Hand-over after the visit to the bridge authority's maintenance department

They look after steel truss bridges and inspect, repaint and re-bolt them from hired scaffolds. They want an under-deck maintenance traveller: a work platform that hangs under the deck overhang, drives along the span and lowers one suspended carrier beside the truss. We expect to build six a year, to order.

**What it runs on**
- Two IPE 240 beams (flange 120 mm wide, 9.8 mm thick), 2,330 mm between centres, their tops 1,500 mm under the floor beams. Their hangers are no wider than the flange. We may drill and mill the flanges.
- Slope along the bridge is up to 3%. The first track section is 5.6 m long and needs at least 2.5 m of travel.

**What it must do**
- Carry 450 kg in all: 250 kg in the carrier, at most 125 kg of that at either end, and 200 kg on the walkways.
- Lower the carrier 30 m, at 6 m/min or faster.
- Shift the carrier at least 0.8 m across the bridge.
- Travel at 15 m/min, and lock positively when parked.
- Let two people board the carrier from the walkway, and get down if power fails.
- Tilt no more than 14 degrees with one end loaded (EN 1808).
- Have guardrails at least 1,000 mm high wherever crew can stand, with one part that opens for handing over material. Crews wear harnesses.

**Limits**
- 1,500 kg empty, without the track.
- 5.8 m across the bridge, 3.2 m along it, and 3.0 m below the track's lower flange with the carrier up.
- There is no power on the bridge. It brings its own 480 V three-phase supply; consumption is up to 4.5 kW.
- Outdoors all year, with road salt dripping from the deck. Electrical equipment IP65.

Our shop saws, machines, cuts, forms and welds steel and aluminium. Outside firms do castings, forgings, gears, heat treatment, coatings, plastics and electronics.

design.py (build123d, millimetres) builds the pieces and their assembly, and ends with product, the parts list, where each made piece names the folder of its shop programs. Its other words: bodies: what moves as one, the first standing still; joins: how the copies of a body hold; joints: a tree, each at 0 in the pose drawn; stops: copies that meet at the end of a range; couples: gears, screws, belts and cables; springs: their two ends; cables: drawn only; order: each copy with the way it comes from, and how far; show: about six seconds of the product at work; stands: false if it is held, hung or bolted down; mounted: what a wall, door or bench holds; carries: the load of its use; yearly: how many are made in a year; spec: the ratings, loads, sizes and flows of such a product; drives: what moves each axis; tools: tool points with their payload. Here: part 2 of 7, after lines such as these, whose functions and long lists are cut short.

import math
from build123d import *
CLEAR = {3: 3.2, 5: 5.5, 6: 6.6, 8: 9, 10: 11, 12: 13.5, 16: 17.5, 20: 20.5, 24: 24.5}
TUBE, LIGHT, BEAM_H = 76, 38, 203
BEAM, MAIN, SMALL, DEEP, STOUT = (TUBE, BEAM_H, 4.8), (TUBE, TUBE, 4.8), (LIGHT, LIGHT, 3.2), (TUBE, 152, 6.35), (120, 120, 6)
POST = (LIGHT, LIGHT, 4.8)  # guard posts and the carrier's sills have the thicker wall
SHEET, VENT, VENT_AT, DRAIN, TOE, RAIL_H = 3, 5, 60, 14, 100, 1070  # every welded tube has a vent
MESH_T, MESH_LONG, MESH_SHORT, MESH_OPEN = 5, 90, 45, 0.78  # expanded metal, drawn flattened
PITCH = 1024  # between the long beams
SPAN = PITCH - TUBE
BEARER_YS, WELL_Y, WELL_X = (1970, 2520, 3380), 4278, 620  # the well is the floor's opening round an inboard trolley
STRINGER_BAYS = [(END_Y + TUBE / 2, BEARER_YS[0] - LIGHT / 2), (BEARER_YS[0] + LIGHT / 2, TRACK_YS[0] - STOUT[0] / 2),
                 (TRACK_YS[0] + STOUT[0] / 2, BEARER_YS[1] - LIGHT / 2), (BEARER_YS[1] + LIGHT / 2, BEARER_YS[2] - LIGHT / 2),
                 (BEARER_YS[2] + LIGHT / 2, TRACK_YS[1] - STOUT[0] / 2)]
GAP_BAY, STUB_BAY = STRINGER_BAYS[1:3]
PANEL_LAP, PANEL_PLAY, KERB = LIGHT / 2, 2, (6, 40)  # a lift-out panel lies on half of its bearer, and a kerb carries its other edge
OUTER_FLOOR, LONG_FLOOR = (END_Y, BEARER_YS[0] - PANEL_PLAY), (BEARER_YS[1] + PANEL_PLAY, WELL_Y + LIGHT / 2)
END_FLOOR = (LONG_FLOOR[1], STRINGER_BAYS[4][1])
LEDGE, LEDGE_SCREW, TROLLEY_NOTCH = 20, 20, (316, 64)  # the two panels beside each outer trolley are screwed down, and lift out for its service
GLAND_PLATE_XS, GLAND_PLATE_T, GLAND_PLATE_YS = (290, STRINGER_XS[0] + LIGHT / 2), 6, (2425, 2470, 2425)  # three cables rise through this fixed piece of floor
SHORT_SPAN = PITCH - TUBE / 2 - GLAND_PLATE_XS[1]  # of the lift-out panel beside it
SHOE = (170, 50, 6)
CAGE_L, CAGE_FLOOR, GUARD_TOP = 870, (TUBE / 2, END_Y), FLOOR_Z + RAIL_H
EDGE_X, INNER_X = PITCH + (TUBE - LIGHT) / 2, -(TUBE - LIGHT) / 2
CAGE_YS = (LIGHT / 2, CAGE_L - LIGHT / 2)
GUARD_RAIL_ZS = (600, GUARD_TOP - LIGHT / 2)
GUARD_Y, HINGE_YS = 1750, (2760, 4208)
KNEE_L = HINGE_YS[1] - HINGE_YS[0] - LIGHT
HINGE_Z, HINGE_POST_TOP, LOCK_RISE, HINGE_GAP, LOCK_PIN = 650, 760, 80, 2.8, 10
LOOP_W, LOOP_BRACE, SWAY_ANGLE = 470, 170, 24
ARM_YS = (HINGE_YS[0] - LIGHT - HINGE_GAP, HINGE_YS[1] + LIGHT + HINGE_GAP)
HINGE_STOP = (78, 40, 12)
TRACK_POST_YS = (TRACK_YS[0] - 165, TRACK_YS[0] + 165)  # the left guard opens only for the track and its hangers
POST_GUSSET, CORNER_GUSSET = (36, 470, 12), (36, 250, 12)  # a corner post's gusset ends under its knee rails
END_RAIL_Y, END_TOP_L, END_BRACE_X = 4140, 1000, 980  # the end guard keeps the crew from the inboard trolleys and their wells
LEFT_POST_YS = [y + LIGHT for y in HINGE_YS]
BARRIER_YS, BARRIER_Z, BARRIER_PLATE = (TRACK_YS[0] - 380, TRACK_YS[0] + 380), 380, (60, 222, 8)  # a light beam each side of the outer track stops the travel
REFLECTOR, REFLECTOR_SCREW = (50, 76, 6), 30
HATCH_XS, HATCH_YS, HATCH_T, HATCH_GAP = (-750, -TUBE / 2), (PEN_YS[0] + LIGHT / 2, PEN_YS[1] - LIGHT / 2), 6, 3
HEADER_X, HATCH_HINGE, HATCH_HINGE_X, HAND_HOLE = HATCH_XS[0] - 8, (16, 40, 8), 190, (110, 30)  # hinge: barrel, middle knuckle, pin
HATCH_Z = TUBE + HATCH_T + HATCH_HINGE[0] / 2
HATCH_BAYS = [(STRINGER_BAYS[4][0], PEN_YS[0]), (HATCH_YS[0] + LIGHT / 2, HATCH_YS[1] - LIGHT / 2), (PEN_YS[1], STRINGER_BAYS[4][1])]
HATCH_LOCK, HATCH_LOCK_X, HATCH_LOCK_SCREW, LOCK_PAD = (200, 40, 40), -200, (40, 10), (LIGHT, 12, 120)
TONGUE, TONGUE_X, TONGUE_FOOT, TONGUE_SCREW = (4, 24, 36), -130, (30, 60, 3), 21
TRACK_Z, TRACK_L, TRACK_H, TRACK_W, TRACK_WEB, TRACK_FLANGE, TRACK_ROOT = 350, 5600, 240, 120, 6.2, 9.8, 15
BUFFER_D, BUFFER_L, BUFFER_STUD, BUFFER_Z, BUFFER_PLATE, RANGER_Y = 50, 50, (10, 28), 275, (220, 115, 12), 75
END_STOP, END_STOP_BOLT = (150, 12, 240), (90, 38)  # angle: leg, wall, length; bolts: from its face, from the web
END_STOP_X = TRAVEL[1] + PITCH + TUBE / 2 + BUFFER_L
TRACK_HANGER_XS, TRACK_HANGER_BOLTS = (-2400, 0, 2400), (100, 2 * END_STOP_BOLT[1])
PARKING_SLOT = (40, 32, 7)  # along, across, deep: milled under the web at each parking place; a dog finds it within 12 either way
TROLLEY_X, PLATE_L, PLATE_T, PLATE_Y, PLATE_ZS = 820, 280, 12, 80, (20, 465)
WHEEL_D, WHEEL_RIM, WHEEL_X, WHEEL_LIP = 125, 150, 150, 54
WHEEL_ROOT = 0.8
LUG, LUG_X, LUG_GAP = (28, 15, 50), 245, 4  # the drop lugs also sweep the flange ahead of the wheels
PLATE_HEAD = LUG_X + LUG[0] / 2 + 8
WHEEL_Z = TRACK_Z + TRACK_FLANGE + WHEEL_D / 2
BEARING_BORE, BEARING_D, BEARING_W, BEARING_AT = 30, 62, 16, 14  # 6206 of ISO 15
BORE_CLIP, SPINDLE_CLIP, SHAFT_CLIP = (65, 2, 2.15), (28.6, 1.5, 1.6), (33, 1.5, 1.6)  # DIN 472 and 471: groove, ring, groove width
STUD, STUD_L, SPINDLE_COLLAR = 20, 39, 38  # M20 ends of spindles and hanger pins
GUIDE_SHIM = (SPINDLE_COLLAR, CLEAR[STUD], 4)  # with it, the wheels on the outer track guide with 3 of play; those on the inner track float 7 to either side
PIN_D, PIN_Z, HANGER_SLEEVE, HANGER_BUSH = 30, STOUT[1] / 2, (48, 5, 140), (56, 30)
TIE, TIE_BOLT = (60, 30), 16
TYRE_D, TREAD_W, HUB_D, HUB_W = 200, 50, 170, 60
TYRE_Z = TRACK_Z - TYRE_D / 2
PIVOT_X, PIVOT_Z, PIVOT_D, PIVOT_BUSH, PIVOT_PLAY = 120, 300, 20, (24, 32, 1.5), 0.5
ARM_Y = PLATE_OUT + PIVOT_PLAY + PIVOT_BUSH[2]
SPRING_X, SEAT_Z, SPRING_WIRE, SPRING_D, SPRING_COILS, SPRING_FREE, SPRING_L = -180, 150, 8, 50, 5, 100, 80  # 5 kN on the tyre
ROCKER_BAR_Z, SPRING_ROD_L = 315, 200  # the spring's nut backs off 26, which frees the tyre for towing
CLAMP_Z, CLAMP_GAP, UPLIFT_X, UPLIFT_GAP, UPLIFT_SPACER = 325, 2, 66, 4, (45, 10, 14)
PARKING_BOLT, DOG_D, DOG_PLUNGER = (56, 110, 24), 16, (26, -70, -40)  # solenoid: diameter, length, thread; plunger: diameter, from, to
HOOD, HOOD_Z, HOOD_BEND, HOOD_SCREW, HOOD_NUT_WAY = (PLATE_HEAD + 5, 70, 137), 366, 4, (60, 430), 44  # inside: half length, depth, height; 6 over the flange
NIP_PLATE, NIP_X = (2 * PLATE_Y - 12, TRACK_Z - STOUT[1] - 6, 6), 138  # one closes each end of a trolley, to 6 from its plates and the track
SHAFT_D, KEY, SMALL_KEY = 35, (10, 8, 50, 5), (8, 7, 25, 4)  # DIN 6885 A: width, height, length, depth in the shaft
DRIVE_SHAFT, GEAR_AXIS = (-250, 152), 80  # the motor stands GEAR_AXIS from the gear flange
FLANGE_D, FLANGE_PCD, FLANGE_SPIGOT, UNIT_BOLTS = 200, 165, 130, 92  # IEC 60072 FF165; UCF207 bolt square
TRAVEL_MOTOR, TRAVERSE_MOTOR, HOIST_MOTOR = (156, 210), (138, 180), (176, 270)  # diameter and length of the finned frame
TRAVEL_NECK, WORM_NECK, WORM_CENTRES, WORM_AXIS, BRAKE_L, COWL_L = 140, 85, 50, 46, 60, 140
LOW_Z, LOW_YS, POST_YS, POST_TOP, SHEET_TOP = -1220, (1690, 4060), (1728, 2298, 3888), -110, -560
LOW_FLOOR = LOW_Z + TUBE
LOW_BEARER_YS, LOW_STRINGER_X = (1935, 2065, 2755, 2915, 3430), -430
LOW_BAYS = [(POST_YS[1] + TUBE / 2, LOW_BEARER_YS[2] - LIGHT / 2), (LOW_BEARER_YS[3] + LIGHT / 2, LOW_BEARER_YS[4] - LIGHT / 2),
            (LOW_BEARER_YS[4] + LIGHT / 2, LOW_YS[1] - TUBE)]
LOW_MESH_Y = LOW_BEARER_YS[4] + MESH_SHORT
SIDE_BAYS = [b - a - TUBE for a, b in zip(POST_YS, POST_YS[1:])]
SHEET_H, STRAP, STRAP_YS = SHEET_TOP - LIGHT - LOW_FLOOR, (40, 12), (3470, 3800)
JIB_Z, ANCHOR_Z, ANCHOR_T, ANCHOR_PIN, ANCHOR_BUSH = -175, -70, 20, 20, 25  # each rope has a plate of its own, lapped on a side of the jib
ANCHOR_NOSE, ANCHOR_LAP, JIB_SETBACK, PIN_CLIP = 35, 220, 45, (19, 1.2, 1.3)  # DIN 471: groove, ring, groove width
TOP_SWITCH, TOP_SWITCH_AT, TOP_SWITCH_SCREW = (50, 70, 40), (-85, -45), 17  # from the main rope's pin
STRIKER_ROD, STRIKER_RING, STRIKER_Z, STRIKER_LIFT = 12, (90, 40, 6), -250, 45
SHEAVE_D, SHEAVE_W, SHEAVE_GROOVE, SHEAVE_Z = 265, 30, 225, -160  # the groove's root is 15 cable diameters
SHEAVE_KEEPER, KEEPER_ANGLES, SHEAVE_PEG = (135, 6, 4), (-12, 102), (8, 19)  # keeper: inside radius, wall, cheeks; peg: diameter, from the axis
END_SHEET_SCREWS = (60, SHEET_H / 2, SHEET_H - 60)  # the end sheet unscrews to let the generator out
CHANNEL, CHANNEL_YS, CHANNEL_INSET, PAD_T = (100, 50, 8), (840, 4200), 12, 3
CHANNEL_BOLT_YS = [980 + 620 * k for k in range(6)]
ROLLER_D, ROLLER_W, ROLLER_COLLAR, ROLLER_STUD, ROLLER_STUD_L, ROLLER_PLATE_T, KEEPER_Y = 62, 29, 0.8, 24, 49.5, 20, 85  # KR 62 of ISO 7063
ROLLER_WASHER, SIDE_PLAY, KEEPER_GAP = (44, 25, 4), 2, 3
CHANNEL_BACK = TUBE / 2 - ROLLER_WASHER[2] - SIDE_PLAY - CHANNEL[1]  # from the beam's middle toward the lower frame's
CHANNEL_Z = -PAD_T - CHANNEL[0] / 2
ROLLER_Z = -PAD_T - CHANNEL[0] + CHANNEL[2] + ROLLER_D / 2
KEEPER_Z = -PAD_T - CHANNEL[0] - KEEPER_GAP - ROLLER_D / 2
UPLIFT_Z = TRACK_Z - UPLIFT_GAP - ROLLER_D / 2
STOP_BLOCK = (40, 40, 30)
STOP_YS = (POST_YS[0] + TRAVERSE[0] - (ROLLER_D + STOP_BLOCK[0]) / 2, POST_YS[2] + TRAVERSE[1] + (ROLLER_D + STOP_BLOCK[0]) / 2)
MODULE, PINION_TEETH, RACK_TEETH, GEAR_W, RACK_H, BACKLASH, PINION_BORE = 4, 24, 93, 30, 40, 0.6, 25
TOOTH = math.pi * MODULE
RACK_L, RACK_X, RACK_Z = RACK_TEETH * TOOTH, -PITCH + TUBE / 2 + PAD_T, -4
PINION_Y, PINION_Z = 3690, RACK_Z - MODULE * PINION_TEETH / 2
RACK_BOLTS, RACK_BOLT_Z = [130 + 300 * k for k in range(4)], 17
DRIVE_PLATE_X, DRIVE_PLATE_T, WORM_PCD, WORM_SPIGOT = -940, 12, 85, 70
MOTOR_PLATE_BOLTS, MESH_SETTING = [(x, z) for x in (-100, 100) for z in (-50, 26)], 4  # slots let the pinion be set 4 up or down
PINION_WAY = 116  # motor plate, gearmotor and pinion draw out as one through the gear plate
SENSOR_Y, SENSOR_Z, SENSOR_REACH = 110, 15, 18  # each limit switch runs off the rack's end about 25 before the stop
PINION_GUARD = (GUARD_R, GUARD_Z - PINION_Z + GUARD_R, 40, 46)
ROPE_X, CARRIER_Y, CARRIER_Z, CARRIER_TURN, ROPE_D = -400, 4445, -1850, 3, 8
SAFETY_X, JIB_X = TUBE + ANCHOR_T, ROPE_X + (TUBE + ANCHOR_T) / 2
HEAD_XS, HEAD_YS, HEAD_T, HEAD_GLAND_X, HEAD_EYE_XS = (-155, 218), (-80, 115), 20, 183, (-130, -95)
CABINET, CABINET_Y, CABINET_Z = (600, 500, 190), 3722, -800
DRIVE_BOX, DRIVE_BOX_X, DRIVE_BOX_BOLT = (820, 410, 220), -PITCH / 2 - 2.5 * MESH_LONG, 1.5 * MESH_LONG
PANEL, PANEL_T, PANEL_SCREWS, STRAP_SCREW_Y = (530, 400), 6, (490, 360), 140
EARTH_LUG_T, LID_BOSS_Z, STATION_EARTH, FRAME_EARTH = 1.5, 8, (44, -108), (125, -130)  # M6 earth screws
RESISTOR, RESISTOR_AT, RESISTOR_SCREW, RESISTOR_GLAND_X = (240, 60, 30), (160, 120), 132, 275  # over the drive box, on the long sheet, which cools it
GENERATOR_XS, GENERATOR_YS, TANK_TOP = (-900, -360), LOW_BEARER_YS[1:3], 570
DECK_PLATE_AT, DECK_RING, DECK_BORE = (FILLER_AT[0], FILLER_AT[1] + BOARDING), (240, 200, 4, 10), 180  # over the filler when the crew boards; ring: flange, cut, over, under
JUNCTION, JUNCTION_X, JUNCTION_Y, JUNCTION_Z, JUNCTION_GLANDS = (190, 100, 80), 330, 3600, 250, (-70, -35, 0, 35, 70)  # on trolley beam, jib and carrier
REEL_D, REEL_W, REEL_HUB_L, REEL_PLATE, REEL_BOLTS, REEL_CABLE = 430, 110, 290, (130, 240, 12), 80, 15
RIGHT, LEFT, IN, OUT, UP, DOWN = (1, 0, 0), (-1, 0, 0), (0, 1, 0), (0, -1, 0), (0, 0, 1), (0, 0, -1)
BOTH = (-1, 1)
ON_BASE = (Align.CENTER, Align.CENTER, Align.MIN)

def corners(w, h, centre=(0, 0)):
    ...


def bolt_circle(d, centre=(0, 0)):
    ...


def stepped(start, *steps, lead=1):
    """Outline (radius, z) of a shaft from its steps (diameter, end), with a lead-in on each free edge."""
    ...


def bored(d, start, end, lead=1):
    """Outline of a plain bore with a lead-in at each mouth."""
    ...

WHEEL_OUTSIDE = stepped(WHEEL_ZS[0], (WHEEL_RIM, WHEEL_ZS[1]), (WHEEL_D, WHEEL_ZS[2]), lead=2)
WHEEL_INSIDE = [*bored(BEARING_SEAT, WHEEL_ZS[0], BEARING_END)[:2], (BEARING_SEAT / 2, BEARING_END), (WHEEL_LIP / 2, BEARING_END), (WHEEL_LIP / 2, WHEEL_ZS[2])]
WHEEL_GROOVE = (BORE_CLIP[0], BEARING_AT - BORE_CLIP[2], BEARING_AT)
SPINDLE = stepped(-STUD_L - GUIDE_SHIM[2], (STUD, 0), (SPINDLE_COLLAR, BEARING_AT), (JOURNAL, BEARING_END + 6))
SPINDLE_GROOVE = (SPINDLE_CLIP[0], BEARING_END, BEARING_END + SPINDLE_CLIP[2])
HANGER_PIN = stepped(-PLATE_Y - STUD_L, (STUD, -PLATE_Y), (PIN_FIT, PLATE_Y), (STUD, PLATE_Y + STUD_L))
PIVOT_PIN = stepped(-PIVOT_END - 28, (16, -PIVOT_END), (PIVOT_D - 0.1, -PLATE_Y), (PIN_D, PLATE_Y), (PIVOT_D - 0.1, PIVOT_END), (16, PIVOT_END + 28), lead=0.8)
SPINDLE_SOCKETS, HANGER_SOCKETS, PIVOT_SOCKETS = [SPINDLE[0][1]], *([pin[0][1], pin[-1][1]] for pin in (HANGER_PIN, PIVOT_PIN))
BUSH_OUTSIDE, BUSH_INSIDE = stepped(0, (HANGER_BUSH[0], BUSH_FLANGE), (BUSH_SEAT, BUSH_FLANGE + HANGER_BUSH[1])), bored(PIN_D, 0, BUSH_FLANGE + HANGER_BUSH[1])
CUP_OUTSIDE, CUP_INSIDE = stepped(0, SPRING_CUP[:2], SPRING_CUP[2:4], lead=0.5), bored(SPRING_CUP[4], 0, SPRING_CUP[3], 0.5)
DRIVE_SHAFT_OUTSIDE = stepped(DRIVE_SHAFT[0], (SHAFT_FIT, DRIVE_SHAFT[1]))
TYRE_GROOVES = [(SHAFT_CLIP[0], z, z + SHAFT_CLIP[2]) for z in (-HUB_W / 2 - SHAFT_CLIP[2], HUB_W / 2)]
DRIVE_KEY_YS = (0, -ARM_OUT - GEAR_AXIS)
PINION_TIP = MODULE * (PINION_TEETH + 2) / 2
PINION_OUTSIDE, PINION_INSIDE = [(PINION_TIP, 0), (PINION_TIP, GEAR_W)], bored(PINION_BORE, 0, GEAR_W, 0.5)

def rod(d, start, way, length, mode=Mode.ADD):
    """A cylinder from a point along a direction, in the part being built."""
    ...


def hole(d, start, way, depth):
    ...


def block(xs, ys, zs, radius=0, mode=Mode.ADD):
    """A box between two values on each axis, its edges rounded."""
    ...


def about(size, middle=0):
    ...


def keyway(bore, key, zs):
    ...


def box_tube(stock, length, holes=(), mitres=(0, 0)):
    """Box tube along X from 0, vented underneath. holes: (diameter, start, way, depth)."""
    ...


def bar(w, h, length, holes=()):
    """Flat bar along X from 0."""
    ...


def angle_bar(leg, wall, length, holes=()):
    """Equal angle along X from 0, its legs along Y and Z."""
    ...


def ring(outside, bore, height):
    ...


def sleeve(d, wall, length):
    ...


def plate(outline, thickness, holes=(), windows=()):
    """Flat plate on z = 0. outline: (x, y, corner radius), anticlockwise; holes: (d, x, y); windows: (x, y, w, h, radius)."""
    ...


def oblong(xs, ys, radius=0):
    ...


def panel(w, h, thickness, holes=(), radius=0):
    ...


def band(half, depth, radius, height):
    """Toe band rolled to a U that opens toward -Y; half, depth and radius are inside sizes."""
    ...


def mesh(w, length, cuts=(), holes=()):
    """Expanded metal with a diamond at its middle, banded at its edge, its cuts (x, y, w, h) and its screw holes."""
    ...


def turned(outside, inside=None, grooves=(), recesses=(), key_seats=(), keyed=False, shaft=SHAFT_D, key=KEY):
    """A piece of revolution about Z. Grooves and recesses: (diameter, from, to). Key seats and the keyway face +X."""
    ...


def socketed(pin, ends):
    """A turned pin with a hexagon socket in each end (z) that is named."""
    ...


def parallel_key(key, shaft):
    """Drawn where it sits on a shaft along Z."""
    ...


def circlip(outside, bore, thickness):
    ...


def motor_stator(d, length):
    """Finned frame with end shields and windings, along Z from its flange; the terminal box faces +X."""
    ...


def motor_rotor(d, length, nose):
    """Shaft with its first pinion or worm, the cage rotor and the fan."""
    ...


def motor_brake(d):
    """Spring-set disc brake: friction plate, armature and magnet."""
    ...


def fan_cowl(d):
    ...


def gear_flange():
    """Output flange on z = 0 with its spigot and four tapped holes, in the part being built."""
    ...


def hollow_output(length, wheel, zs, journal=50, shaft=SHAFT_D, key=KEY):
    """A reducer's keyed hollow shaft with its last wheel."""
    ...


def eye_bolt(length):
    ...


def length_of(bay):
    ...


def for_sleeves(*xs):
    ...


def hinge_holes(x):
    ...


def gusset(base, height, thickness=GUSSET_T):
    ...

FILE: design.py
def make_middle_stringer():
    return box_tube(SMALL, length_of(STRINGER_BAYS[3]))


def make_inner_stringer():
    return box_tube(SMALL, length_of(STRINGER_BAYS[4]))


def make_header_stringer():
    return box_tube(SMALL, length_of(HATCH_BAYS[0]))


def make_end_stringer():
    return box_tube(SMALL, length_of(HATCH_BAYS[2]))


def make_stringer_shoe():
    return panel(*SHOE)


def make_outer_mesh():
    return mesh(SPAN, length_of(OUTER_FLOOR))


def make_filler_mesh():
    return mesh(SPAN, length_of(OUTER_FLOOR), [(DECK_PLATE_AT[0] + PITCH / 2, DECK_PLATE_AT[1] - sum(OUTER_FLOOR) / 2, DECK_RING[1], DECK_RING[1])])


def make_deck_ring():
    flange, cut, over, under = DECK_RING
    with BuildPart() as frame:
        add(panel(flange, flange, over, radius=20))
        rod(cut - 4, (0, 0, 0), DOWN, under)
        hole(DECK_BORE, (0, 0, -under), UP, under + over)
        hole(DECK_BORE + 8, (0, 0, over / 2), UP, over)
    return frame.part


def make_deck_plate():
    """It screws out with a two-pin key."""
    _, _, over, under = DECK_RING
    with BuildPart() as lid:
        add(turned(stepped(-under, (DECK_BORE, over / 2), (DECK_BORE + 7, over), lead=0.5), recesses=[(DECK_BORE - 16, -under, -over)]))
        for s in BOTH:
            hole(8, (s * DECK_BORE / 4, 0, over), DOWN, 6)
    return lid.part


def make_long_mesh():
    return mesh(SPAN, length_of(LONG_FLOOR))


def make_end_mesh():
    return mesh(WELL_X + LIGHT / 2 - TUBE / 2, length_of(END_FLOOR))


def make_hatch_mesh():
    cut = (HATCH_XS[0] - HATCH_HINGE[0] + HATCH_GAP, HATCH_XS[1])
    return mesh(SPAN, length_of(LONG_FLOOR), [((sum(cut) + PITCH) / 2, (sum(HATCH_YS) - sum(LONG_FLOOR)) / 2, length_of(cut), length_of(HATCH_YS))])


def ledge_screws(bay):
    """From the bay's end that lies away from the trolley beam."""
    return LEDGE_SCREW, length_of(bay) - TROLLEY_NOTCH[1] - LEDGE_SCREW


def trolley_panel(bay, span):
    """The trolley beam lies along its +Y edge, and the trolley in the notch at its +X end."""
    (w, depth), length = TROLLEY_NOTCH, length_of(bay) + PANEL_LAP
    screws = [(s * (span - LEDGE) / 2, y + PANEL_LAP - length / 2) for s in BOTH for y in ledge_screws(bay)]
    return mesh(span, length, [((span - w) / 2, (length - depth) / 2, w, depth)], screws)


def make_gap_mesh():
    return trolley_panel(GAP_BAY, SPAN)


def make_stub_mesh():
    return trolley_panel(STUB_BAY, SPAN)


def make_short_mesh():
    return trolley_panel(STUB_BAY, SHORT_SPAN)


def make_panel_kerb():
    return bar(*KERB, SPAN - 2 * PANEL_PLAY)


def make_short_kerb():
    return bar(*KERB, SHORT_SPAN - 2 * PANEL_PLAY)


STUB_FLOOR = (STUB_BAY[0], STUB_BAY[1] + PANEL_LAP)
DECK_GLANDS = [(JUNCTION_X + x, y) for x, y in zip(JUNCTION_GLANDS[2:], GLAND_PLATE_YS)]


def make_corner_mesh():
    return mesh(GLAND_PLATE_XS[0] - TUBE / 2, length_of(STUB_FLOOR))


def make_gland_plate():
    return plate(oblong(GLAND_PLATE_XS, STUB_FLOOR), GLAND_PLATE_T, [(25, *p) for p in DECK_GLANDS])


def ledge(length, screws):
    return bar(LEDGE, LEDGE, length, [(6, (x, 0, LEDGE / 2), DOWN, LEDGE) for x in screws])


def make_gap_ledge():
    return ledge(length_of(GAP_BAY), ledge_screws(GAP_BAY))


def make_stub_ledge():
    return ledge(length_of(STUB_BAY), ledge_screws(STUB_BAY))


def make_hatch_ledge():
    return bar(LEDGE, LEDGE, length_of(HATCH_BAYS[1]))


def make_hatch_header():
    return box_tube(SMALL, length_of(HATCH_BAYS[1]))


HATCH_LOCK_Y = HATCH_BAYS[1][0] + LOCK_PAD[1]
TONGUE_AT = (HATCH_LOCK_Y + HATCH_LOCK[2] / 2 - sum(HATCH_YS) / 2, HATCH_XS[0] - TONGUE_X)


def make_hatch():
    """Its origin is under the middle of the hinges' axis."""
    front = HATCH_GAP - length_of(HATCH_XS)
    return plate(oblong(about(length_of(HATCH_YS) - 2 * HATCH_GAP), (front, 0), 6), HATCH_T,
                 [(6, TONGUE_AT[0], TONGUE_AT[1] + s * TONGUE_SCREW) for s in BOTH], [(0, front + 70, *HAND_HOLE, 12)])


def make_lock_pad():
    _, thickness, length = LOCK_PAD
    return bar(*LOCK_PAD, [(6, (length / 2 + s * HATCH_LOCK_SCREW[0], 0, thickness / 2), DOWN, thickness) for s in BOTH])


def make_hatch_lock():
    """Its back is on z = 0 and the tongue enters from +Y. A spring locks it; its knob frees the hatch from below."""
    (length, h, depth), (x, y) = HATCH_LOCK, HATCH_LOCK_SCREW
    with BuildPart() as lock:
        block(about(length), about(h), (0, depth), 3)
        rod(18, (0, -y, depth / 2), RIGHT, length / 2 + 18)
        rod(12, (0, 0, depth), UP, 12)
        rod(32, (0, 0, depth + 12), UP, 10)
        block(about(TONGUE[1] + 10, HATCH_LOCK_X - TONGUE_X), (-h / 4, h / 2), about(TONGUE[0] + 6, depth / 2), mode=Mode.SUBTRACT)
        for s in BOTH:
            hole(CLEAR[6], (s * x, y, 0), UP, depth)
    return lock.part


def make_lock_tongue():
    thickness, w, length = TONGUE
    with BuildPart() as tongue:
        add(panel(*TONGUE_FOOT, [(CLEAR[6], 0, s * TONGUE_SCREW) for s in BOTH], 4))
        block(about(thickness), about(w), (0, length))
        hole(10, (-thickness, 0, length - 11), RIGHT, 2 * thickness)
    return tongue.part


def make_hatch_hinge():
    """The half with the outer knuckles and the pin, along X; their feet are welded to the header."""
    d, length, pin = HATCH_HINGE
    with BuildPart() as half:
        rod(pin - 0.2, (-length, 0, 0), RIGHT, 2 * length)
        for x in (-length, length / 2 + 0.2):
            rod(d - 1, (x, 0, 0), RIGHT, length / 2 - 0.2)
            block((x, x + length / 2 - 0.2), (1, d - HATCH_GAP - 1), (TUBE - HATCH_Z, 0))
    return half.part


def make_hatch_leaf():
    d, length, pin = HATCH_HINGE
    with BuildPart() as half:
        rod(d - 1, (length / 2, 0, 0), LEFT, length)
        block(about(length), (-2 * d, 0), (-d / 2, -2))
        hole(pin, (length / 2, 0, 0), LEFT, length)
    return half.part


def make_buffer_plate():
    w, h, thickness = BUFFER_PLATE
    return plate([(-w / 2, 0, 0), (w / 2, 0, 0), (w / 2, h, 20), (-w / 2, h, 20)], thickness,
                 [(CLEAR[BUFFER_STUD[0]], 0, BUFFER_Z - BEAM_H), (18, RANGER_Y, BUFFER_Z - BEAM_H)])


# ---------------------------------------------------------------- cage, guards and folding rail

def make_cage_stringer():
    return box_tube(SMALL, length_of(CAGE_FLOOR) - TUBE)


def make_cage_mesh():
    return mesh(SPAN, length_of(CAGE_FLOOR))


def make_cage_side_rail():
    return box_tube(SMALL, CAGE_L - 2 * LIGHT)


def make_cage_end_rail():
    return box_tube(SMALL, PITCH)


def make_end_toe_board():
    return panel(SPAN, TOE + MESH_T, SHEET)


def make_guard_post():
    return box_tube(POST, GUARD_TOP - BEAM_H)


def make_guard_rail():
    return box_tube(SMALL, GUARD_Y - CAGE_YS[1] - LIGHT)


def make_guard_end_rail():
    return box_tube(SMALL, EDGE_X + INNER_X - LIGHT)


def make_long_rail():
    return box_tube(SMALL, KNEE_L)


def make_gap_rail():
    return box_tube(SMALL, TRACK_POST_YS[0] - GUARD_Y - LIGHT)


def make_stub_rail():
    return box_tube(SMALL, LEFT_POST_YS[0] - TRACK_POST_YS[1] - LIGHT)


def make_end_top_rail():
    return box_tube(SMALL, END_TOP_L)


def make_end_brace():
    return box_tube(SMALL, length_of(GUARD_RAIL_ZS) - LIGHT)


def make_post_gusset():
    """Spreads a post's bending over both walls of its beam."""
    return gusset(*POST_GUSSET)


def make_corner_gusset():
    return gusset(*CORNER_GUSSET)


def make_sway_brace():
    return box_tube(SMALL, KNEE_L / 2 / math.cos(math.radians(SWAY_ANGLE)), mitres=(SWAY_ANGLE, SWAY_ANGLE))


def make_hinge_post():
    return box_tube(POST, HINGE_POST_TOP - BEAM_H, hinge_holes(HINGE_Z - BEAM_H))


def make_hinge_stop():
    return panel(*HINGE_STOP, radius=2)


def make_loop_arm():
    return box_tube(SMALL, LOOP_W, hinge_holes(LIGHT / 2))


def make_loop_rail():
    return box_tube(SMALL, length_of(ARM_YS) - LIGHT)


def make_loop_brace():
    return box_tube(SMALL, LOOP_BRACE * math.sqrt(2), mitres=(45, -45))


def make_lock_pin():
    with BuildPart() as pin:
        rod(LOCK_PIN, (0, 0, 0), DOWN, 90)
        rod(18, (0, 0, 0), UP, 36)
        rod(14, (-35, 0, 26), RIGHT, 70)
    return pin.part


def make_barrier_plate():
    """It takes a light barrier or its reflector."""
    (w, h, thickness), z = BARRIER_PLATE, BARRIER_Z - BEAM_H
    return plate([(-w / 2, 0, 0), (w / 2, 0, 0), (w / 2, h, 15), (-w / 2, h, 15)], thickness, [(18, 0, z), *[(5, 0, z + s * REFLECTOR_SCREW) for s in BOTH]])


def make_reflector():
    return panel(*REFLECTOR, [(CLEAR[5], 0, s * REFLECTOR_SCREW) for s in BOTH], 4)


# ---------------------------------------------------------------- track and trolleys

END_STOP_BOLTS = [(s * (END_STOP_X + END_STOP_BOLT[0]), t * END_STOP_BOLT[1]) for s in BOTH for t in BOTH]


def make_track():
    with BuildPart() as track:
        with BuildSketch(Plane.YZ):
            Rectangle(TRACK_W, TRACK_H, align=(Align.CENTER, Align.MIN))
            with Locations(*[(s * (TRACK_W + TRACK_WEB) / 2, TRACK_H / 2) for s in BOTH]):
                RectangleRounded(TRACK_W, TRACK_H - 2 * TRACK_FLANGE, TRACK_ROOT, mode=Mode.SUBTRACT)
        extrude(amount=TRACK_L / 2, both=True)
        for x, y in END_STOP_BOLTS:
            hole(CLEAR[16], (x, y, 0), UP, TRACK_FLANGE)
        for x, y in [p for middle in TRACK_HANGER_XS for p in corners(*TRACK_HANGER_BOLTS, (middle, 0))]:
            hole(CLEAR[16], (x, y, TRACK_H), DOWN, TRACK_FLANGE)
        with BuildSketch():
            with Locations((-TROLLEY_X, 0)):
                RectangleRounded(*PARKING_SLOT[:2], 6)
        extrude(amount=PARKING_SLOT[2], mode=Mode.SUBTRACT)
    return track.part


def make_end_stop():
    leg, wall, length = END_STOP
    return angle_bar(leg, wall, length, [(CLEAR[16], (length / 2 + s * END_STOP_BOLT[1], END_STOP_BOLT[0], 0), UP, wall) for s in BOTH])


def make_buffer():
    with BuildPart() as buffer:
        Cylinder(BUFFER_D / 2, BUFFER_L, align=ON_BASE)
        fillet(buffer.edges().sort_by(Axis.Z)[-1], 10)
        rod(BUFFER_STUD[0], (0, 0, 0), DOWN, BUFFER_STUD[1])
    return buffer.part


def tie_holes(x, z):
    return [(CLEAR[10], x + s * TIE_BOLT, z) for s in BOTH]


PLATE_HOLES = [(CLEAR[STUD], 0, PIN_Z), *[(CLEAR[STUD], s * WHEEL_X, WHEEL_Z) for s in BOTH], *[(6, s * HOOD_SCREW[0], HOOD_SCREW[1]) for s in BOTH]]
PLATE_EDGE = [(PLATE_L / 2, PLATE_ZS[0], 20), (PLATE_L / 2, TRACK_Z - 15, 10), (PLATE_HEAD, TRACK_Z + 2, 5), (PLATE_HEAD, TRACK_Z + 42, 10), (WHEEL_X + 30, PLATE_ZS[1], 20)]
PLATE_OUTLINE = [(-PLATE_L / 2, PLATE_ZS[0], 20), *PLATE_EDGE, *[(-x, z, r) for x, z, r in PLATE_EDGE[:0:-1]]]


def make_drive_side_plate():
    side, ear = -PLATE_L / 2, SPRING_X - TIE[0] / 2 - 5
    outline = [*PLATE_OUTLINE, (side, SEAT_Z + 60, 10), (ear, SEAT_Z + 22, 10), (ear, SEAT_Z - 22, 10), (side, SEAT_Z - 40, 10)]
    return plate(outline, PLATE_T, [*PLATE_HOLES, (CLEAR[PIVOT_D], PIVOT_X, PIVOT_Z), *tie_holes(SPRING_X, SEAT_Z)], [(0, TYRE_Z, 160, 160, 20)])


def make_idler_side_plate():
    return plate(PLATE_OUTLINE, PLATE_T, [*PLATE_HOLES, (CLEAR[ROLLER_STUD], UPLIFT_X, UPLIFT_Z), *tie_holes(0, CLAMP_Z)])


HOOD_HOLES = [(d, s * x, z - HOOD_Z) for d, x, z in ((CLEAR[6], *HOOD_SCREW), (HOOD_NUT_WAY, WHEEL_X, WHEEL_Z)) for s in BOTH]
HOOD_RELIEF = HOOD_BEND + SHEET


def make_wheel_hood():
    """Its back lies on a side plate; its top and ends fold round both wheels toward the track's web, which lies toward -Y."""
    half, depth, height = HOOD
    with BuildPart() as hood:
        add(band(half, depth, HOOD_BEND, height - HOOD_RELIEF))
        with BuildSketch(Plane.YZ):
            RectangleRounded(2 * (depth + SHEET), 2 * (height + SHEET), HOOD_BEND + SHEET)
            RectangleRounded(2 * depth, 2 * height, HOOD_BEND, mode=Mode.SUBTRACT)
            Rectangle(2 * depth, 2 * height, align=Align.MIN, mode=Mode.INTERSECT)
        extrude(amount=half - HOOD_RELIEF, both=True)
        for d, x, z in HOOD_HOLES:
            hole(d, (x, depth, z), IN, SHEET)
    return hood.part


def make_nip_plate():
    return panel(*NIP_PLATE, radius=3)


def make_drop_lug():
    return bar(*LUG)


def make_load_wheel():
    with BuildPart() as wheel:
        add(turned(WHEEL_OUTSIDE, WHEEL_INSIDE, recesses=[WHEEL_GROOVE]))
        tread = wheel.edges().filter_by(GeomType.CIRCLE).filter_by(lambda e: math.isclose(e.radius, WHEEL_D / 2))
        fillet(tread.sort_by(Axis.Z)[0], WHEEL_ROOT)
    return wheel.part

def make_wheel_spindle():
    return socketed(turned(SPINDLE, grooves=[SPINDLE_GROOVE]), SPINDLE_SOCKETS)


def make_guide_shim():
    return ring(*GUIDE_SHIM)


def make_bearing_inner():
    return ring(40, BEARING_BORE, BEARING_W)


def make_bearing_outer():
    return ring(BEARING_D, 40.1, BEARING_W)


def make_bore_circlip():
    return circlip(BORE_CLIP[0], 55, BORE_CLIP[1])


def make_spindle_circlip():
    return circlip(37, *SPINDLE_CLIP[:2])


def make_shaft_circlip():
    return circlip(43, *SHAFT_CLIP[:2])


def make_hanger_pin():
    return socketed(turned(HANGER_PIN), HANGER_SOCKETS)


def make_hanger_bush():
    return turned(BUSH_OUTSIDE, BUSH_INSIDE)


TIE_THREAD, TIE_DRILL = 22, 30  # depths of the M10 holes in a tie's ends


def tie(length, middle):
    ends = [(d, (x, s * TIE_BOLT, 0), way, depth) for x, way in ((0, RIGHT), (length, LEFT)) for s in BOTH
            for d, depth in ((10, TIE_THREAD), (8.5, TIE_DRILL))]
    return bar(*TIE, length, [(middle, (length / 2, 0, TIE[1] / 2), DOWN, TIE[1]), *ends])


def make_tie_bar():
    return tie(2 * PLATE_Y, 16)


def make_clamp_bar():
    return tie(2 * PLATE_Y, PARKING_BOLT[2])


def make_rocker_bar():
    return tie(2 * ARM_Y, 22)


def rocker_arm(holes):
    """Its origin is the tyre's axis."""
    rise, bar_z, tail, nose, r = PIVOT_Z - TYRE_Z, ROCKER_BAR_Z - TYRE_Z, SPRING_X - TIE[0] / 2 - 5, PIVOT_X + 28, FLANGE_D / 2 - 10
    outline = [(-r, -r, 25), (r, -r, 25), (nose, rise - 20, 20), (nose, r, 25), (tail, r, 10), (tail, bar_z - 20, 10), (-r, -20, 25)]
    return plate(outline, PLATE_T, [(PIVOT_BUSH[0], PIVOT_X, rise), *tie_holes(SPRING_X, bar_z), *holes])


def flange_holes(centre=(0, 0)):
    return [(FLANGE_SPIGOT + 0.4, *centre), *[(CLEAR[10], *p) for p in bolt_circle(FLANGE_PCD, centre)]]


def unit_holes(centre=(0, 0)):
    return [(SHAFT_D + 15, *centre), *[(12, *p) for p in corners(UNIT_BOLTS, UNIT_BOLTS, centre)]]


def make_gear_arm():
    return rocker_arm(flange_holes())


def make_bearing_arm():
    return rocker_arm(unit_holes())


def make_pivot_pin():
    return socketed(turned(PIVOT_PIN), PIVOT_SOCKETS)


def make_pivot_bush():
    d, flange, thickness = PIVOT_BUSH
    return turned(stepped(0, (flange, thickness), (d + 0.05, thickness + PLATE_T), lead=0.4), bored(PIVOT_D, 0, thickness + PLATE_T, 0.4))  # s7 in H7


def make_tyre_spring():
    return sleeve(SPRING_D, SPRING_WIRE, SPRING_L)


def make_spring_cup():
    return turned(CUP_OUTSIDE, CUP_INSIDE)


def make_spring_rod():
    return turned(stepped(-SPRING_ROD_L, (16, 0)))


def make_drive_shaft():
    return turned(DRIVE_SHAFT_OUTSIDE, grooves=TYRE_GROOVES, key_seats=DRIVE_KEY_YS)


def make_tyre_hub():
    """The bought drive wheel's iron centre."""
    rim = about(TREAD_W, HUB_W / 2)
    with BuildPart() as hub:
        add(turned([(30, 0), (30, rim[0]), (HUB_D / 2, rim[0]), (HUB_D / 2, rim[1]), (30, rim[1]), (30, HUB_W)], bored(SHAFT_D, 0, HUB_W, 0.5), keyed=True))
        with Locations((0, 0, rim[0]), (0, 0, rim[1] - 18)):
            add(ring(HUB_D - 20, 60, 18), mode=Mode.SUBTRACT)
    return hub.part


def make_tyre():
    near, far = about(TREAD_W, HUB_W / 2)
    return turned(stepped(near, (TYRE_D, far), lead=3), [(HUB_D / 2, near), (HUB_D / 2, far)])


def make_shaft_key():
    return parallel_key(KEY, SHAFT_D)


UNIT_T, SET_SCREW_Z = 16, 39  # flange and locking screw of a UCF207


def make_flange_unit():
    with BuildPart() as unit:
        add(panel(117, 117, UNIT_T, [(14, *p) for p in corners(UNIT_BOLTS, UNIT_BOLTS)], 12))
        rod(92, (0, 0, 0), UP, 34)
        fillet(unit.edges().sort_by(Axis.Z)[-1], 6)
        hole(48.1, (0, 0, 0), UP, 34)
        hole(60.1, (0, 0, 9.9), UP, 18.2)
    return unit.part


def make_flange_insert():
    with BuildPart() as insert:
        add(turned(stepped(2, (48, 10), (60, 28), (48, SET_SCREW_Z + 6), lead=0.5), bored(SHAFT_D, 2, SET_SCREW_Z + 6)))
        hole(6, (0, 0, SET_SCREW_Z), OUT, 30)
    return insert.part


def make_set_screw():
    return turned(stepped(-6, (6, 0), lead=0.5))


def make_travel_reducer():
    """Helical-bevel case: the output along Z, the motor along Y."""
    with BuildPart() as case:
        rod(150, (0, -85, GEAR_AXIS), IN, 175)
        fillet(case.edges().filter_by(GeomType.CIRCLE), 16)
        rod(96, (0, -91, GEAR_AXIS), IN, TRAVEL_NECK + 80)
        rod(TRAVEL_MOTOR[0], (0, TRAVEL_NECK, GEAR_AXIS), OUT, 12)
        rod(124, (0, 0, 0), UP, 2 * GEAR_AXIS)
        for x, z in bolt_circle(72, (0, GEAR_AXIS)):
            rod(12, (x, -91, z), OUT, 5)
        gear_flange()
        hole(108, (0, 0, 30), UP, 2 * GEAR_AXIS - 60)
        hole(50.1, (0, 0, -4), UP, 2 * GEAR_AXIS + 4)
        hole(24, (0, 0, GEAR_AXIS), IN, TRAVEL_NECK)
    return case.part


def make_travel_output():
    return hollow_output(2 * GEAR_AXIS, 102, (GEAR_AXIS - 31, GEAR_AXIS - 11))


def make_travel_stator():
    return motor_stator(*TRAVEL_MOTOR)


def make_travel_rotor():
    return motor_rotor(*TRAVEL_MOTOR, TRAVEL_NECK - 34)


def make_travel_brake():
    return motor_brake(TRAVEL_MOTOR[0])


def make_travel_cowl():
    return fan_cowl(TRAVEL_MOTOR[0])


def make_encoder():
    return ring(58, 20.4, 36)


PARKED = CLAMP_GAP + PARKING_SLOT[2]


def make_parking_bolt():
    """Its shoulder is on z = 0. The coil draws the dog back; without current, a spring throws it."""
    (d, length, nose), (plunger, low, high) = PARKING_BOLT, DOG_PLUNGER
    with BuildPart() as bolt:
        add(turned(stepped(-length - 14, (16, -length), (d, 0), (nose, TIE[1])), recesses=[(plunger + 0.2, low, high + PARKED + 1), (DOG_D + 0.1, high, TIE[1])]))
        with BuildSketch():
            RegularPolygon(d / 2 + 2, 6, major_radius=False, rotation=30)
        extrude(amount=-12)
        hole(DOG_D + 0.1, (0, 0, 0), DOWN, 12)
    return bolt.part


def make_parking_dog():
    plunger, low, high = DOG_PLUNGER
    return turned(stepped(low, (plunger, high), (DOG_D, TRACK_Z - CLAMP_GAP - CLAMP_Z + TIE[1] / 2)))


def make_roller_stud():
    face = ROLLER_COLLAR + ROLLER_W
    return turned(stepped(-ROLLER_STUD_L, (ROLLER_STUD, 0), (44, ROLLER_COLLAR + 2), (30, face - 2), (44, face), lead=0.3))


def make_roller():
    face = ROLLER_COLLAR + ROLLER_W
    return turned(stepped(ROLLER_COLLAR, (ROLLER_D, face)), bored(30.1, ROLLER_COLLAR, face),
                  recesses=[(44.4, ROLLER_COLLAR, ROLLER_COLLAR + 2.1), (44.4, face - 2.1, face)])


def make_uplift_spacer():
    return sleeve(*UPLIFT_SPACER)


# ---------------------------------------------------------------- traverse

def traverse_channel(top):
    """Along X, its back on z = 0; top says which flange is bolted to the beam."""
    depth, flange, wall = CHANNEL
    with BuildPart() as channel:
        with BuildSketch(Plane.YZ):
            Rectangle(depth, flange, align=(Align.CENTER, Align.MIN))
            with Locations((0, wall)):
                Rectangle(depth - 2 * wall, flange, align=(Align.CENTER, Align.MIN), mode=Mode.SUBTRACT)
        extrude(amount=length_of(CHANNEL_YS))
        for y in CHANNEL_BOLT_YS:
            hole(CLEAR[12], (y - CHANNEL_YS[0], top * depth / 2, CHANNEL_INSET - CHANNEL_BACK), (0, -top, 0), wall)
        for y in STOP_YS:
            hole(CLEAR[12], (y - CHANNEL_YS[0], top * (ROLLER_Z - CHANNEL_Z), 0), UP, wall)
    return channel.part


def make_left_channel():
    return traverse_channel(1)


def make_right_channel():
    return traverse_channel(-1)


def make_isolating_pad():
    return panel(70, 30, PAD_T, [(CLEAR[12], 0, 0)], 3)


def make_stop_block():
    return bar(*STOP_BLOCK, [(12, (0, 0, 0), RIGHT, STOP_BLOCK[2])])


def make_harness_eye():
    return eye_bolt(230)


def make_rack():
    """Along X, its pitch line on z = 0, its teeth pointing down."""
    slope, half = math.tan(math.radians(20)), TOOTH / 4
    tip, root = half + MODULE * slope, half - 1.25 * MODULE * slope
    with BuildPart() as rack:
        block((0, RACK_L), about(GEAR_W), (-MODULE, RACK_H - MODULE))
        with BuildSketch(Plane.XZ):
            with Locations(*[((k + 0.5) * TOOTH, 0) for k in range(RACK_TEETH)]):
                Polygon((-tip, -MODULE), (tip, -MODULE), (root, 1.25 * MODULE), (-root, 1.25 * MODULE), align=None)
        extrude(amount=GEAR_W, both=True, mode=Mode.SUBTRACT)
        for x in RACK_BOLTS:
            hole(10, (x, -GEAR_W / 2, RACK_BOLT_Z - RACK_Z), IN, GEAR_W)
    return rack.part


def make_pinion():
    pitch, pressure = MODULE * PINION_TEETH / 2, math.radians(20)
    base, root = pitch * math.cos(pressure), pitch - 1.25 * MODULE

    def flank(r, side):
        roll = math.acos(min(base / r, 1))
        turn = (TOOTH / 2 - BACKLASH) / (2 * pitch) + math.tan(pressure) - pressure - math.tan(roll) + roll
        return r * math.cos(turn), side * r * math.sin(turn)

    with BuildSketch() as tooth:
        with BuildLine():
            for side in BOTH:
                Polyline((0, 0), (root - 0.3, flank(base, side)[1] + side * 0.1), flank(base, side))
                Spline(*[flank(base + (PINION_TIP - base) * (k / 5) ** 2, side) for k in range(6)])
            ThreePointArc(flank(PINION_TIP, -1), (PINION_TIP, 0), flank(PINION_TIP, 1))
        make_face()
    with BuildPart() as pinion:
        with BuildSketch():
            Circle(root)
            with PolarLocations(0, PINION_TEETH):
                add(tooth.sketch)
        extrude(amount=GEAR_W, dir=UP)
        add(turned(PINION_INSIDE), mode=Mode.SUBTRACT)
        keyway(PINION_BORE, SMALL_KEY, (0, GEAR_W))
    return pinion.part


def make_pinion_key():
    return parallel_key(SMALL_KEY, PINION_BORE)


def make_pinion_washer():
    return ring(40, CLEAR[10], 4)


GEAR_PLATE_FACE = DRIVE_PLATE_X + DRIVE_PLATE_T
WORM_FACE = GEAR_PLATE_FACE + DRIVE_PLATE_T
WORM_REACH = WORM_FACE - RACK_X


def make_traverse_reducer():
    """Worm case: the output along Z, the worm along Y, the motor toward -Y."""
    with BuildPart() as case:
        block((-66, 60), about(120), (0, 2 * WORM_AXIS), 8)
        rod(66, (-WORM_CENTRES, 50, WORM_AXIS), OUT, WORM_NECK + 45)
        rod(90, (-WORM_CENTRES, -WORM_NECK, WORM_AXIS), IN, 10)
        rod(WORM_SPIGOT, (0, 0, 0), DOWN, 3)
        hole(84, (0, 0, WORM_AXIS - 14), UP, 28)
        hole(32.1, (0, 0, -3), UP, 80)
        hole(24, (-WORM_CENTRES, 40, WORM_AXIS), OUT, WORM_NECK + 40)
        for x, y in bolt_circle(WORM_PCD):
            hole(8, (x, y, 0), UP, 18)
    return case.part


def make_traverse_output():
    with BuildPart() as output:
        add(turned(stepped(0.5 - WORM_REACH, (PINION_BORE - 0.02, GEAR_W - WORM_REACH), (32, WORM_AXIS - 13.8), (78, WORM_AXIS + 13.8), (32, 75), lead=0.5)))
        with Locations((0, 0, GEAR_W / 2 - WORM_REACH)):
            add(make_pinion_key(), mode=Mode.SUBTRACT)
        hole(10, (0, 0, -WORM_REACH), UP, 26)
    return output.part


def make_traverse_stator():
    return motor_stator(*TRAVERSE_MOTOR)


def make_traverse_rotor():
    return motor_rotor(*TRAVERSE_MOTOR, WORM_NECK + 35)


def make_traverse_brake():
    return motor_brake(TRAVERSE_MOTOR[0])


def make_traverse_cowl():
    return fan_cowl(TRAVERSE_MOTOR[0])


def make_gear_plate():
    """Its origin is the pinion's axis; its heel is welded to the jib's cross beam."""
    heel, top, sensor = POST_YS[2] - TUBE / 2 - PINION_Y, 34 - PINION_Z, SENSOR_Z - PINION_Z
    outline = [(-SENSOR_Y - 25, -78, 10), (30, -78, 15), (heel - 50, JIB_Z - DEEP[1] - PINION_Z, 10), (heel, JIB_Z - DEEP[1] - PINION_Z, 0),
               (heel, JIB_Z - PINION_Z, 0), (SENSOR_Y + 25, top, 10), (-SENSOR_Y - 25, top, 10)]
    return plate(outline, DRIVE_PLATE_T, [(PINION_WAY, 0, 0), (6, *FRAME_EARTH), *[(10, *p) for p in MOTOR_PLATE_BOLTS],
                                          *[(18, s * SENSOR_Y, sensor) for s in BOTH]])


def make_motor_plate():
    (left, low), (right, high) = MOTOR_PLATE_BOLTS[0], MOTOR_PLATE_BOLTS[-1]
    left, low, right, high = left - 18, low - 22, right + 18, high + 22
    outline = [(left, low, 10), (right, low, 10), (right, high, 10), (70, high, 10), (50, 64, 10), (-50, 64, 10), (-70, high, 10), (left, high, 10)]
    return plate(outline, DRIVE_PLATE_T, [(WORM_SPIGOT + 0.4, 0, 0), *[(CLEAR[8], *p) for p in bolt_circle(WORM_PCD)]],
                 [(*p, CLEAR[10], CLEAR[10] + 2 * MESH_SETTING + 2, 5) for p in MOTOR_PLATE_BOLTS])


def make_pinion_guard():
    return band(*PINION_GUARD)


def make_roller_plate():
    outline = [(-45, JIB_Z, 0), (KEEPER_Y + 40, JIB_Z, 20), (KEEPER_Y + 40, KEEPER_Z + 25, 20), (35, ROLLER_Z + 40, 20), (-45, ROLLER_Z + 40, 20)]
    return plate(outline, ROLLER_PLATE_T, [(CLEAR[ROLLER_STUD], 0, ROLLER_Z), (CLEAR[ROLLER_STUD], KEEPER_Y, KEEPER_Z)])


def make_wear_washer():
    """Lies captive behind a load roller and guides on the channel's edge."""
    return ring(78, ROLLER_WASHER[0] + 0.4, ROLLER_WASHER[2])


# ---------------------------------------------------------------- lower frame

def make_lower_chord():
    return box_tube(MAIN, length_of(LOW_YS))


def make_lower_post():
    return box_tube(MAIN, POST_TOP - LOW_FLOOR)


def make_generator_bearer():
    return box_tube(SMALL, SPAN, for_sleeves(*[x + PITCH - TUBE / 2 for x in GENERATOR_XS]))


def make_box_bearer():
    return box_tube(SMALL, SPAN, for_sleeves(*[DRIVE_BOX_X + s * DRIVE_BOX_BOLT + PITCH - TUBE / 2 for s in BOTH]))


def make_engine_stringer():
    return box_tube(SMALL, length_of(LOW_BAYS[0]))


def make_lower_stringer():
    return box_tube(SMALL, length_of(LOW_BAYS[1]))


def make_landing_stringer():
    return box_tube(SMALL, length_of(LOW_BAYS[2]))


def make_lower_mesh():
    return mesh(SPAN, 2 * (LOW_MESH_Y - LOW_BEARER_YS[3]))


def make_short_sheet():
    return panel(SIDE_BAYS[0], SHEET_H, SHEET)


RESISTOR_HOLES = [(RESISTOR_AT[0] + s * RESISTOR_SCREW, RESISTOR_AT[1]) for s in BOTH]


def make_long_sheet():
    return panel(SIDE_BAYS[1], SHEET_H, SHEET, [(CLEAR[5], *p) for p in RESISTOR_HOLES])


def make_cabinet_sheet():
    return panel(SIDE_BAYS[1], SHEET_H, SHEET, [(CLEAR[8], y - sum(POST_YS[1:]) / 2, SHEET_Z - CABINET_Z + s * STRAP_SCREW_Y) for y in STRAP_YS for s in BOTH])


END_SHEET_HOLES = [(s * (SPAN - LEDGE) / 2, z - SHEET_H / 2) for s in BOTH for z in END_SHEET_SCREWS]


def make_end_sheet():
    return panel(SPAN - PANEL_PLAY, SHEET_H, SHEET, [(CLEAR[6], *p) for p in END_SHEET_HOLES])


def make_end_coping():
    return box_tube(SMALL, SPAN - PANEL_PLAY)


def make_sheet_ledge():
    return ledge(SHEET_H, END_SHEET_SCREWS)


def make_short_coping():
    return box_tube(SMALL, SIDE_BAYS[0])


def make_long_coping():
    return box_tube(SMALL, SIDE_BAYS[1])


def make_cabinet_strap():
    w, thickness = STRAP
    return bar(w, thickness, SHEET_H, [(CLEAR[8], (CABINET_Z + s * STRAP_SCREW_Y - LOW_FLOOR, 0, thickness / 2), DOWN, thickness) for s in BOTH])


def make_jib_beam():
    return box_tube(DEEP, SPAN)


def make_jib():
    return box_tube(DEEP, CARRIER_Y - JIB_SETBACK - POST_YS[1] + TUBE / 2)


def make_jib_cap():
    return panel(*DEEP[:2], SHEET)


def anchor_plate(holes, low=JIB_Z + 10 - ANCHOR_Z):
    """Its origin is the rope's pin, and the jib lies toward -X."""
    top = JIB_Z + DEEP[1] - 10 - ANCHOR_Z
    outline = [(-ANCHOR_LAP, low, 15), (-60, low, 15), (-ANCHOR_NOSE, -ANCHOR_NOSE, 10), (ANCHOR_NOSE, -ANCHOR_NOSE, 30), (ANCHOR_NOSE, top, 30), (-ANCHOR_LAP, top, 15)]
    return plate(outline, ANCHOR_T, [(ANCHOR_BUSH, 0, 0), *holes])


def make_anchor_plate():
    return anchor_plate([(6, TOP_SWITCH_AT[0] + s * TOP_SWITCH_SCREW, TOP_SWITCH_AT[1]) for s in BOTH])


SHEAVE_AT = (-(SHEAVE_GROOVE + REEL_CABLE) / 2, SHEAVE_Z - ANCHOR_Z)


def make_safety_plate():
    return anchor_plate([(16, *SHEAVE_AT), (SHEAVE_PEG[0], SHEAVE_AT[0] - SHEAVE_PEG[1], SHEAVE_AT[1])], SHEAVE_AT[1] - 30)


def make_anchor_bush():
    return turned(stepped(0, (ANCHOR_BUSH + 0.05, ANCHOR_T), lead=0.4), bored(ANCHOR_PIN, 0, ANCHOR_T, 0.4))  # s7 in H7


FORK_W, FORK_GAP, SOCKET_L = 44, 20.6, 135  # open swage socket for 8 mm rope


def make_rope_socket():
    with BuildPart() as socket:
        block(about(40), about(FORK_W), (-58, 20), 6)
        rod(18, (0, 0, -50), DOWN, SOCKET_L - 50)
        block(about(40), about(FORK_GAP), (-40, 20), mode=Mode.SUBTRACT)
        hole(ANCHOR_PIN, (0, -FORK_W / 2, 0), IN, FORK_W)
    return socket.part


def clevis_pin(head, height):
    """Plain shank under z = 0, grooved for its circlip beyond the fork."""
    return turned(stepped(-FORK_W - 6, (ANCHOR_PIN - 0.1, 0), (head, height)), grooves=[(PIN_CLIP[0], -FORK_W - PIN_CLIP[2], -FORK_W)])


def make_anchor_pin():
    return clevis_pin(30, 5)


def make_load_pin():
    """Its finger lies against the fork, and keeps the gauges in line with the rope."""
    with BuildPart() as pin:
        add(clevis_pin(36, 40))
        block((10, 26), about(20), (0, 6))
        block((20.1, 26), about(20), (-10, 0))
    return pin.part


def make_pin_circlip():
    """Drawn at its mean width and without its lugs"""
    return circlip(23, *PIN_CLIP[:2])


def make_top_switch():
    """Its back is on z = 0, and the striker's rod slides through it along Y."""
    w, h, depth = TOP_SWITCH
    with BuildPart() as switch:
        block(about(w), about(h), (0, depth), 3)
        rod(18, (0, -20, depth / 2), RIGHT, w / 2 + 16)
        block(about(STRIKER_ROD + 0.3), about(h), about(STRIKER_ROD + 0.3, depth / 2), mode=Mode.SUBTRACT)
        for s in BOTH:
            hole(CLEAR[6], (s * TOP_SWITCH_SCREW, 0, 0), UP, depth)
    return switch.part


def make_striker():
    """A ring round the main rope, on a rod that hangs in the top switch by its own weight. The fairlead lifts it at any tilt or turn of the carrier."""
    (outside, bore, thickness), (_, h, depth) = STRIKER_RING, TOP_SWITCH
    foot, rope = STRIKER_Z - ANCHOR_Z - TOP_SWITCH_AT[1], (TOP_SWITCH_AT[0], -ANCHOR_T / 2)
    with BuildPart() as striker:
        block(about(STRIKER_ROD), (foot, h / 2), about(STRIKER_ROD, depth / 2))
        for y in (h / 2, -h / 2 - STRIKER_LIFT - thickness):
            rod(22, (0, y, depth / 2), IN, thickness)
        block((rope[0], STRIKER_ROD / 2), (foot, foot + thickness), about(STRIKER_ROD, depth / 2))
        rod(outside, (rope[0], foot, rope[1]), IN, thickness)
        hole(bore, (rope[0], foot, rope[1]), IN, thickness)
    return striker.part


SHEAVE_ZS = about(SHEAVE_W, HEAD_GLAND_X - SAFETY_X - ANCHOR_T / 2)
SHEAVE_L = SHEAVE_ZS[1] + 10


def make_sheave_block():
    """Foot, hollow axle, two cheeks, and the keeper that closes the groove wherever the cable lies in it. A peg keeps it from turning."""
    (r, wall, cheek_t), (near, far) = SHEAVE_KEEPER, (SHEAVE_ZS[0] - 1, SHEAVE_ZS[1] + 1)
    with BuildPart() as frame:
        with BuildSketch(Plane.XZ.rotated((0, 0, KEEPER_ANGLES[0]))):
            Polygon((0, near - cheek_t), (r + wall, near - cheek_t), (r + wall, far + cheek_t), (0, far + cheek_t), (0, far), (r, far), (r, near), (0, near), align=None)
        revolve(axis=Axis.Z, revolution_arc=length_of(KEEPER_ANGLES))
        add(turned(stepped(0, (50, SHEAVE_ZS[0] - 0.2), (30, SHEAVE_ZS[1] + 0.2), (50, SHEAVE_L), lead=0.4)))
        rod(SHEAVE_PEG[0] - 0.2, (-SHEAVE_PEG[1], 0, 0), DOWN, 10)
        hole(16.5, (0, 0, 0), UP, SHEAVE_L)
    return frame.part


def make_cable_sheave():
    with BuildPart() as sheave:
        with BuildSketch(Plane.XZ):
            with Locations((15.05, sum(SHEAVE_ZS) / 2)):
                Rectangle(SHEAVE_D / 2 - 15.05, SHEAVE_W, align=(Align.MIN, Align.CENTER))
            with Locations((SHEAVE_GROOVE / 2 + 30, sum(SHEAVE_ZS) / 2)):
                SlotOverall(60, REEL_CABLE + 2, mode=Mode.SUBTRACT)
        revolve(axis=Axis.Z)
    return sheave.part
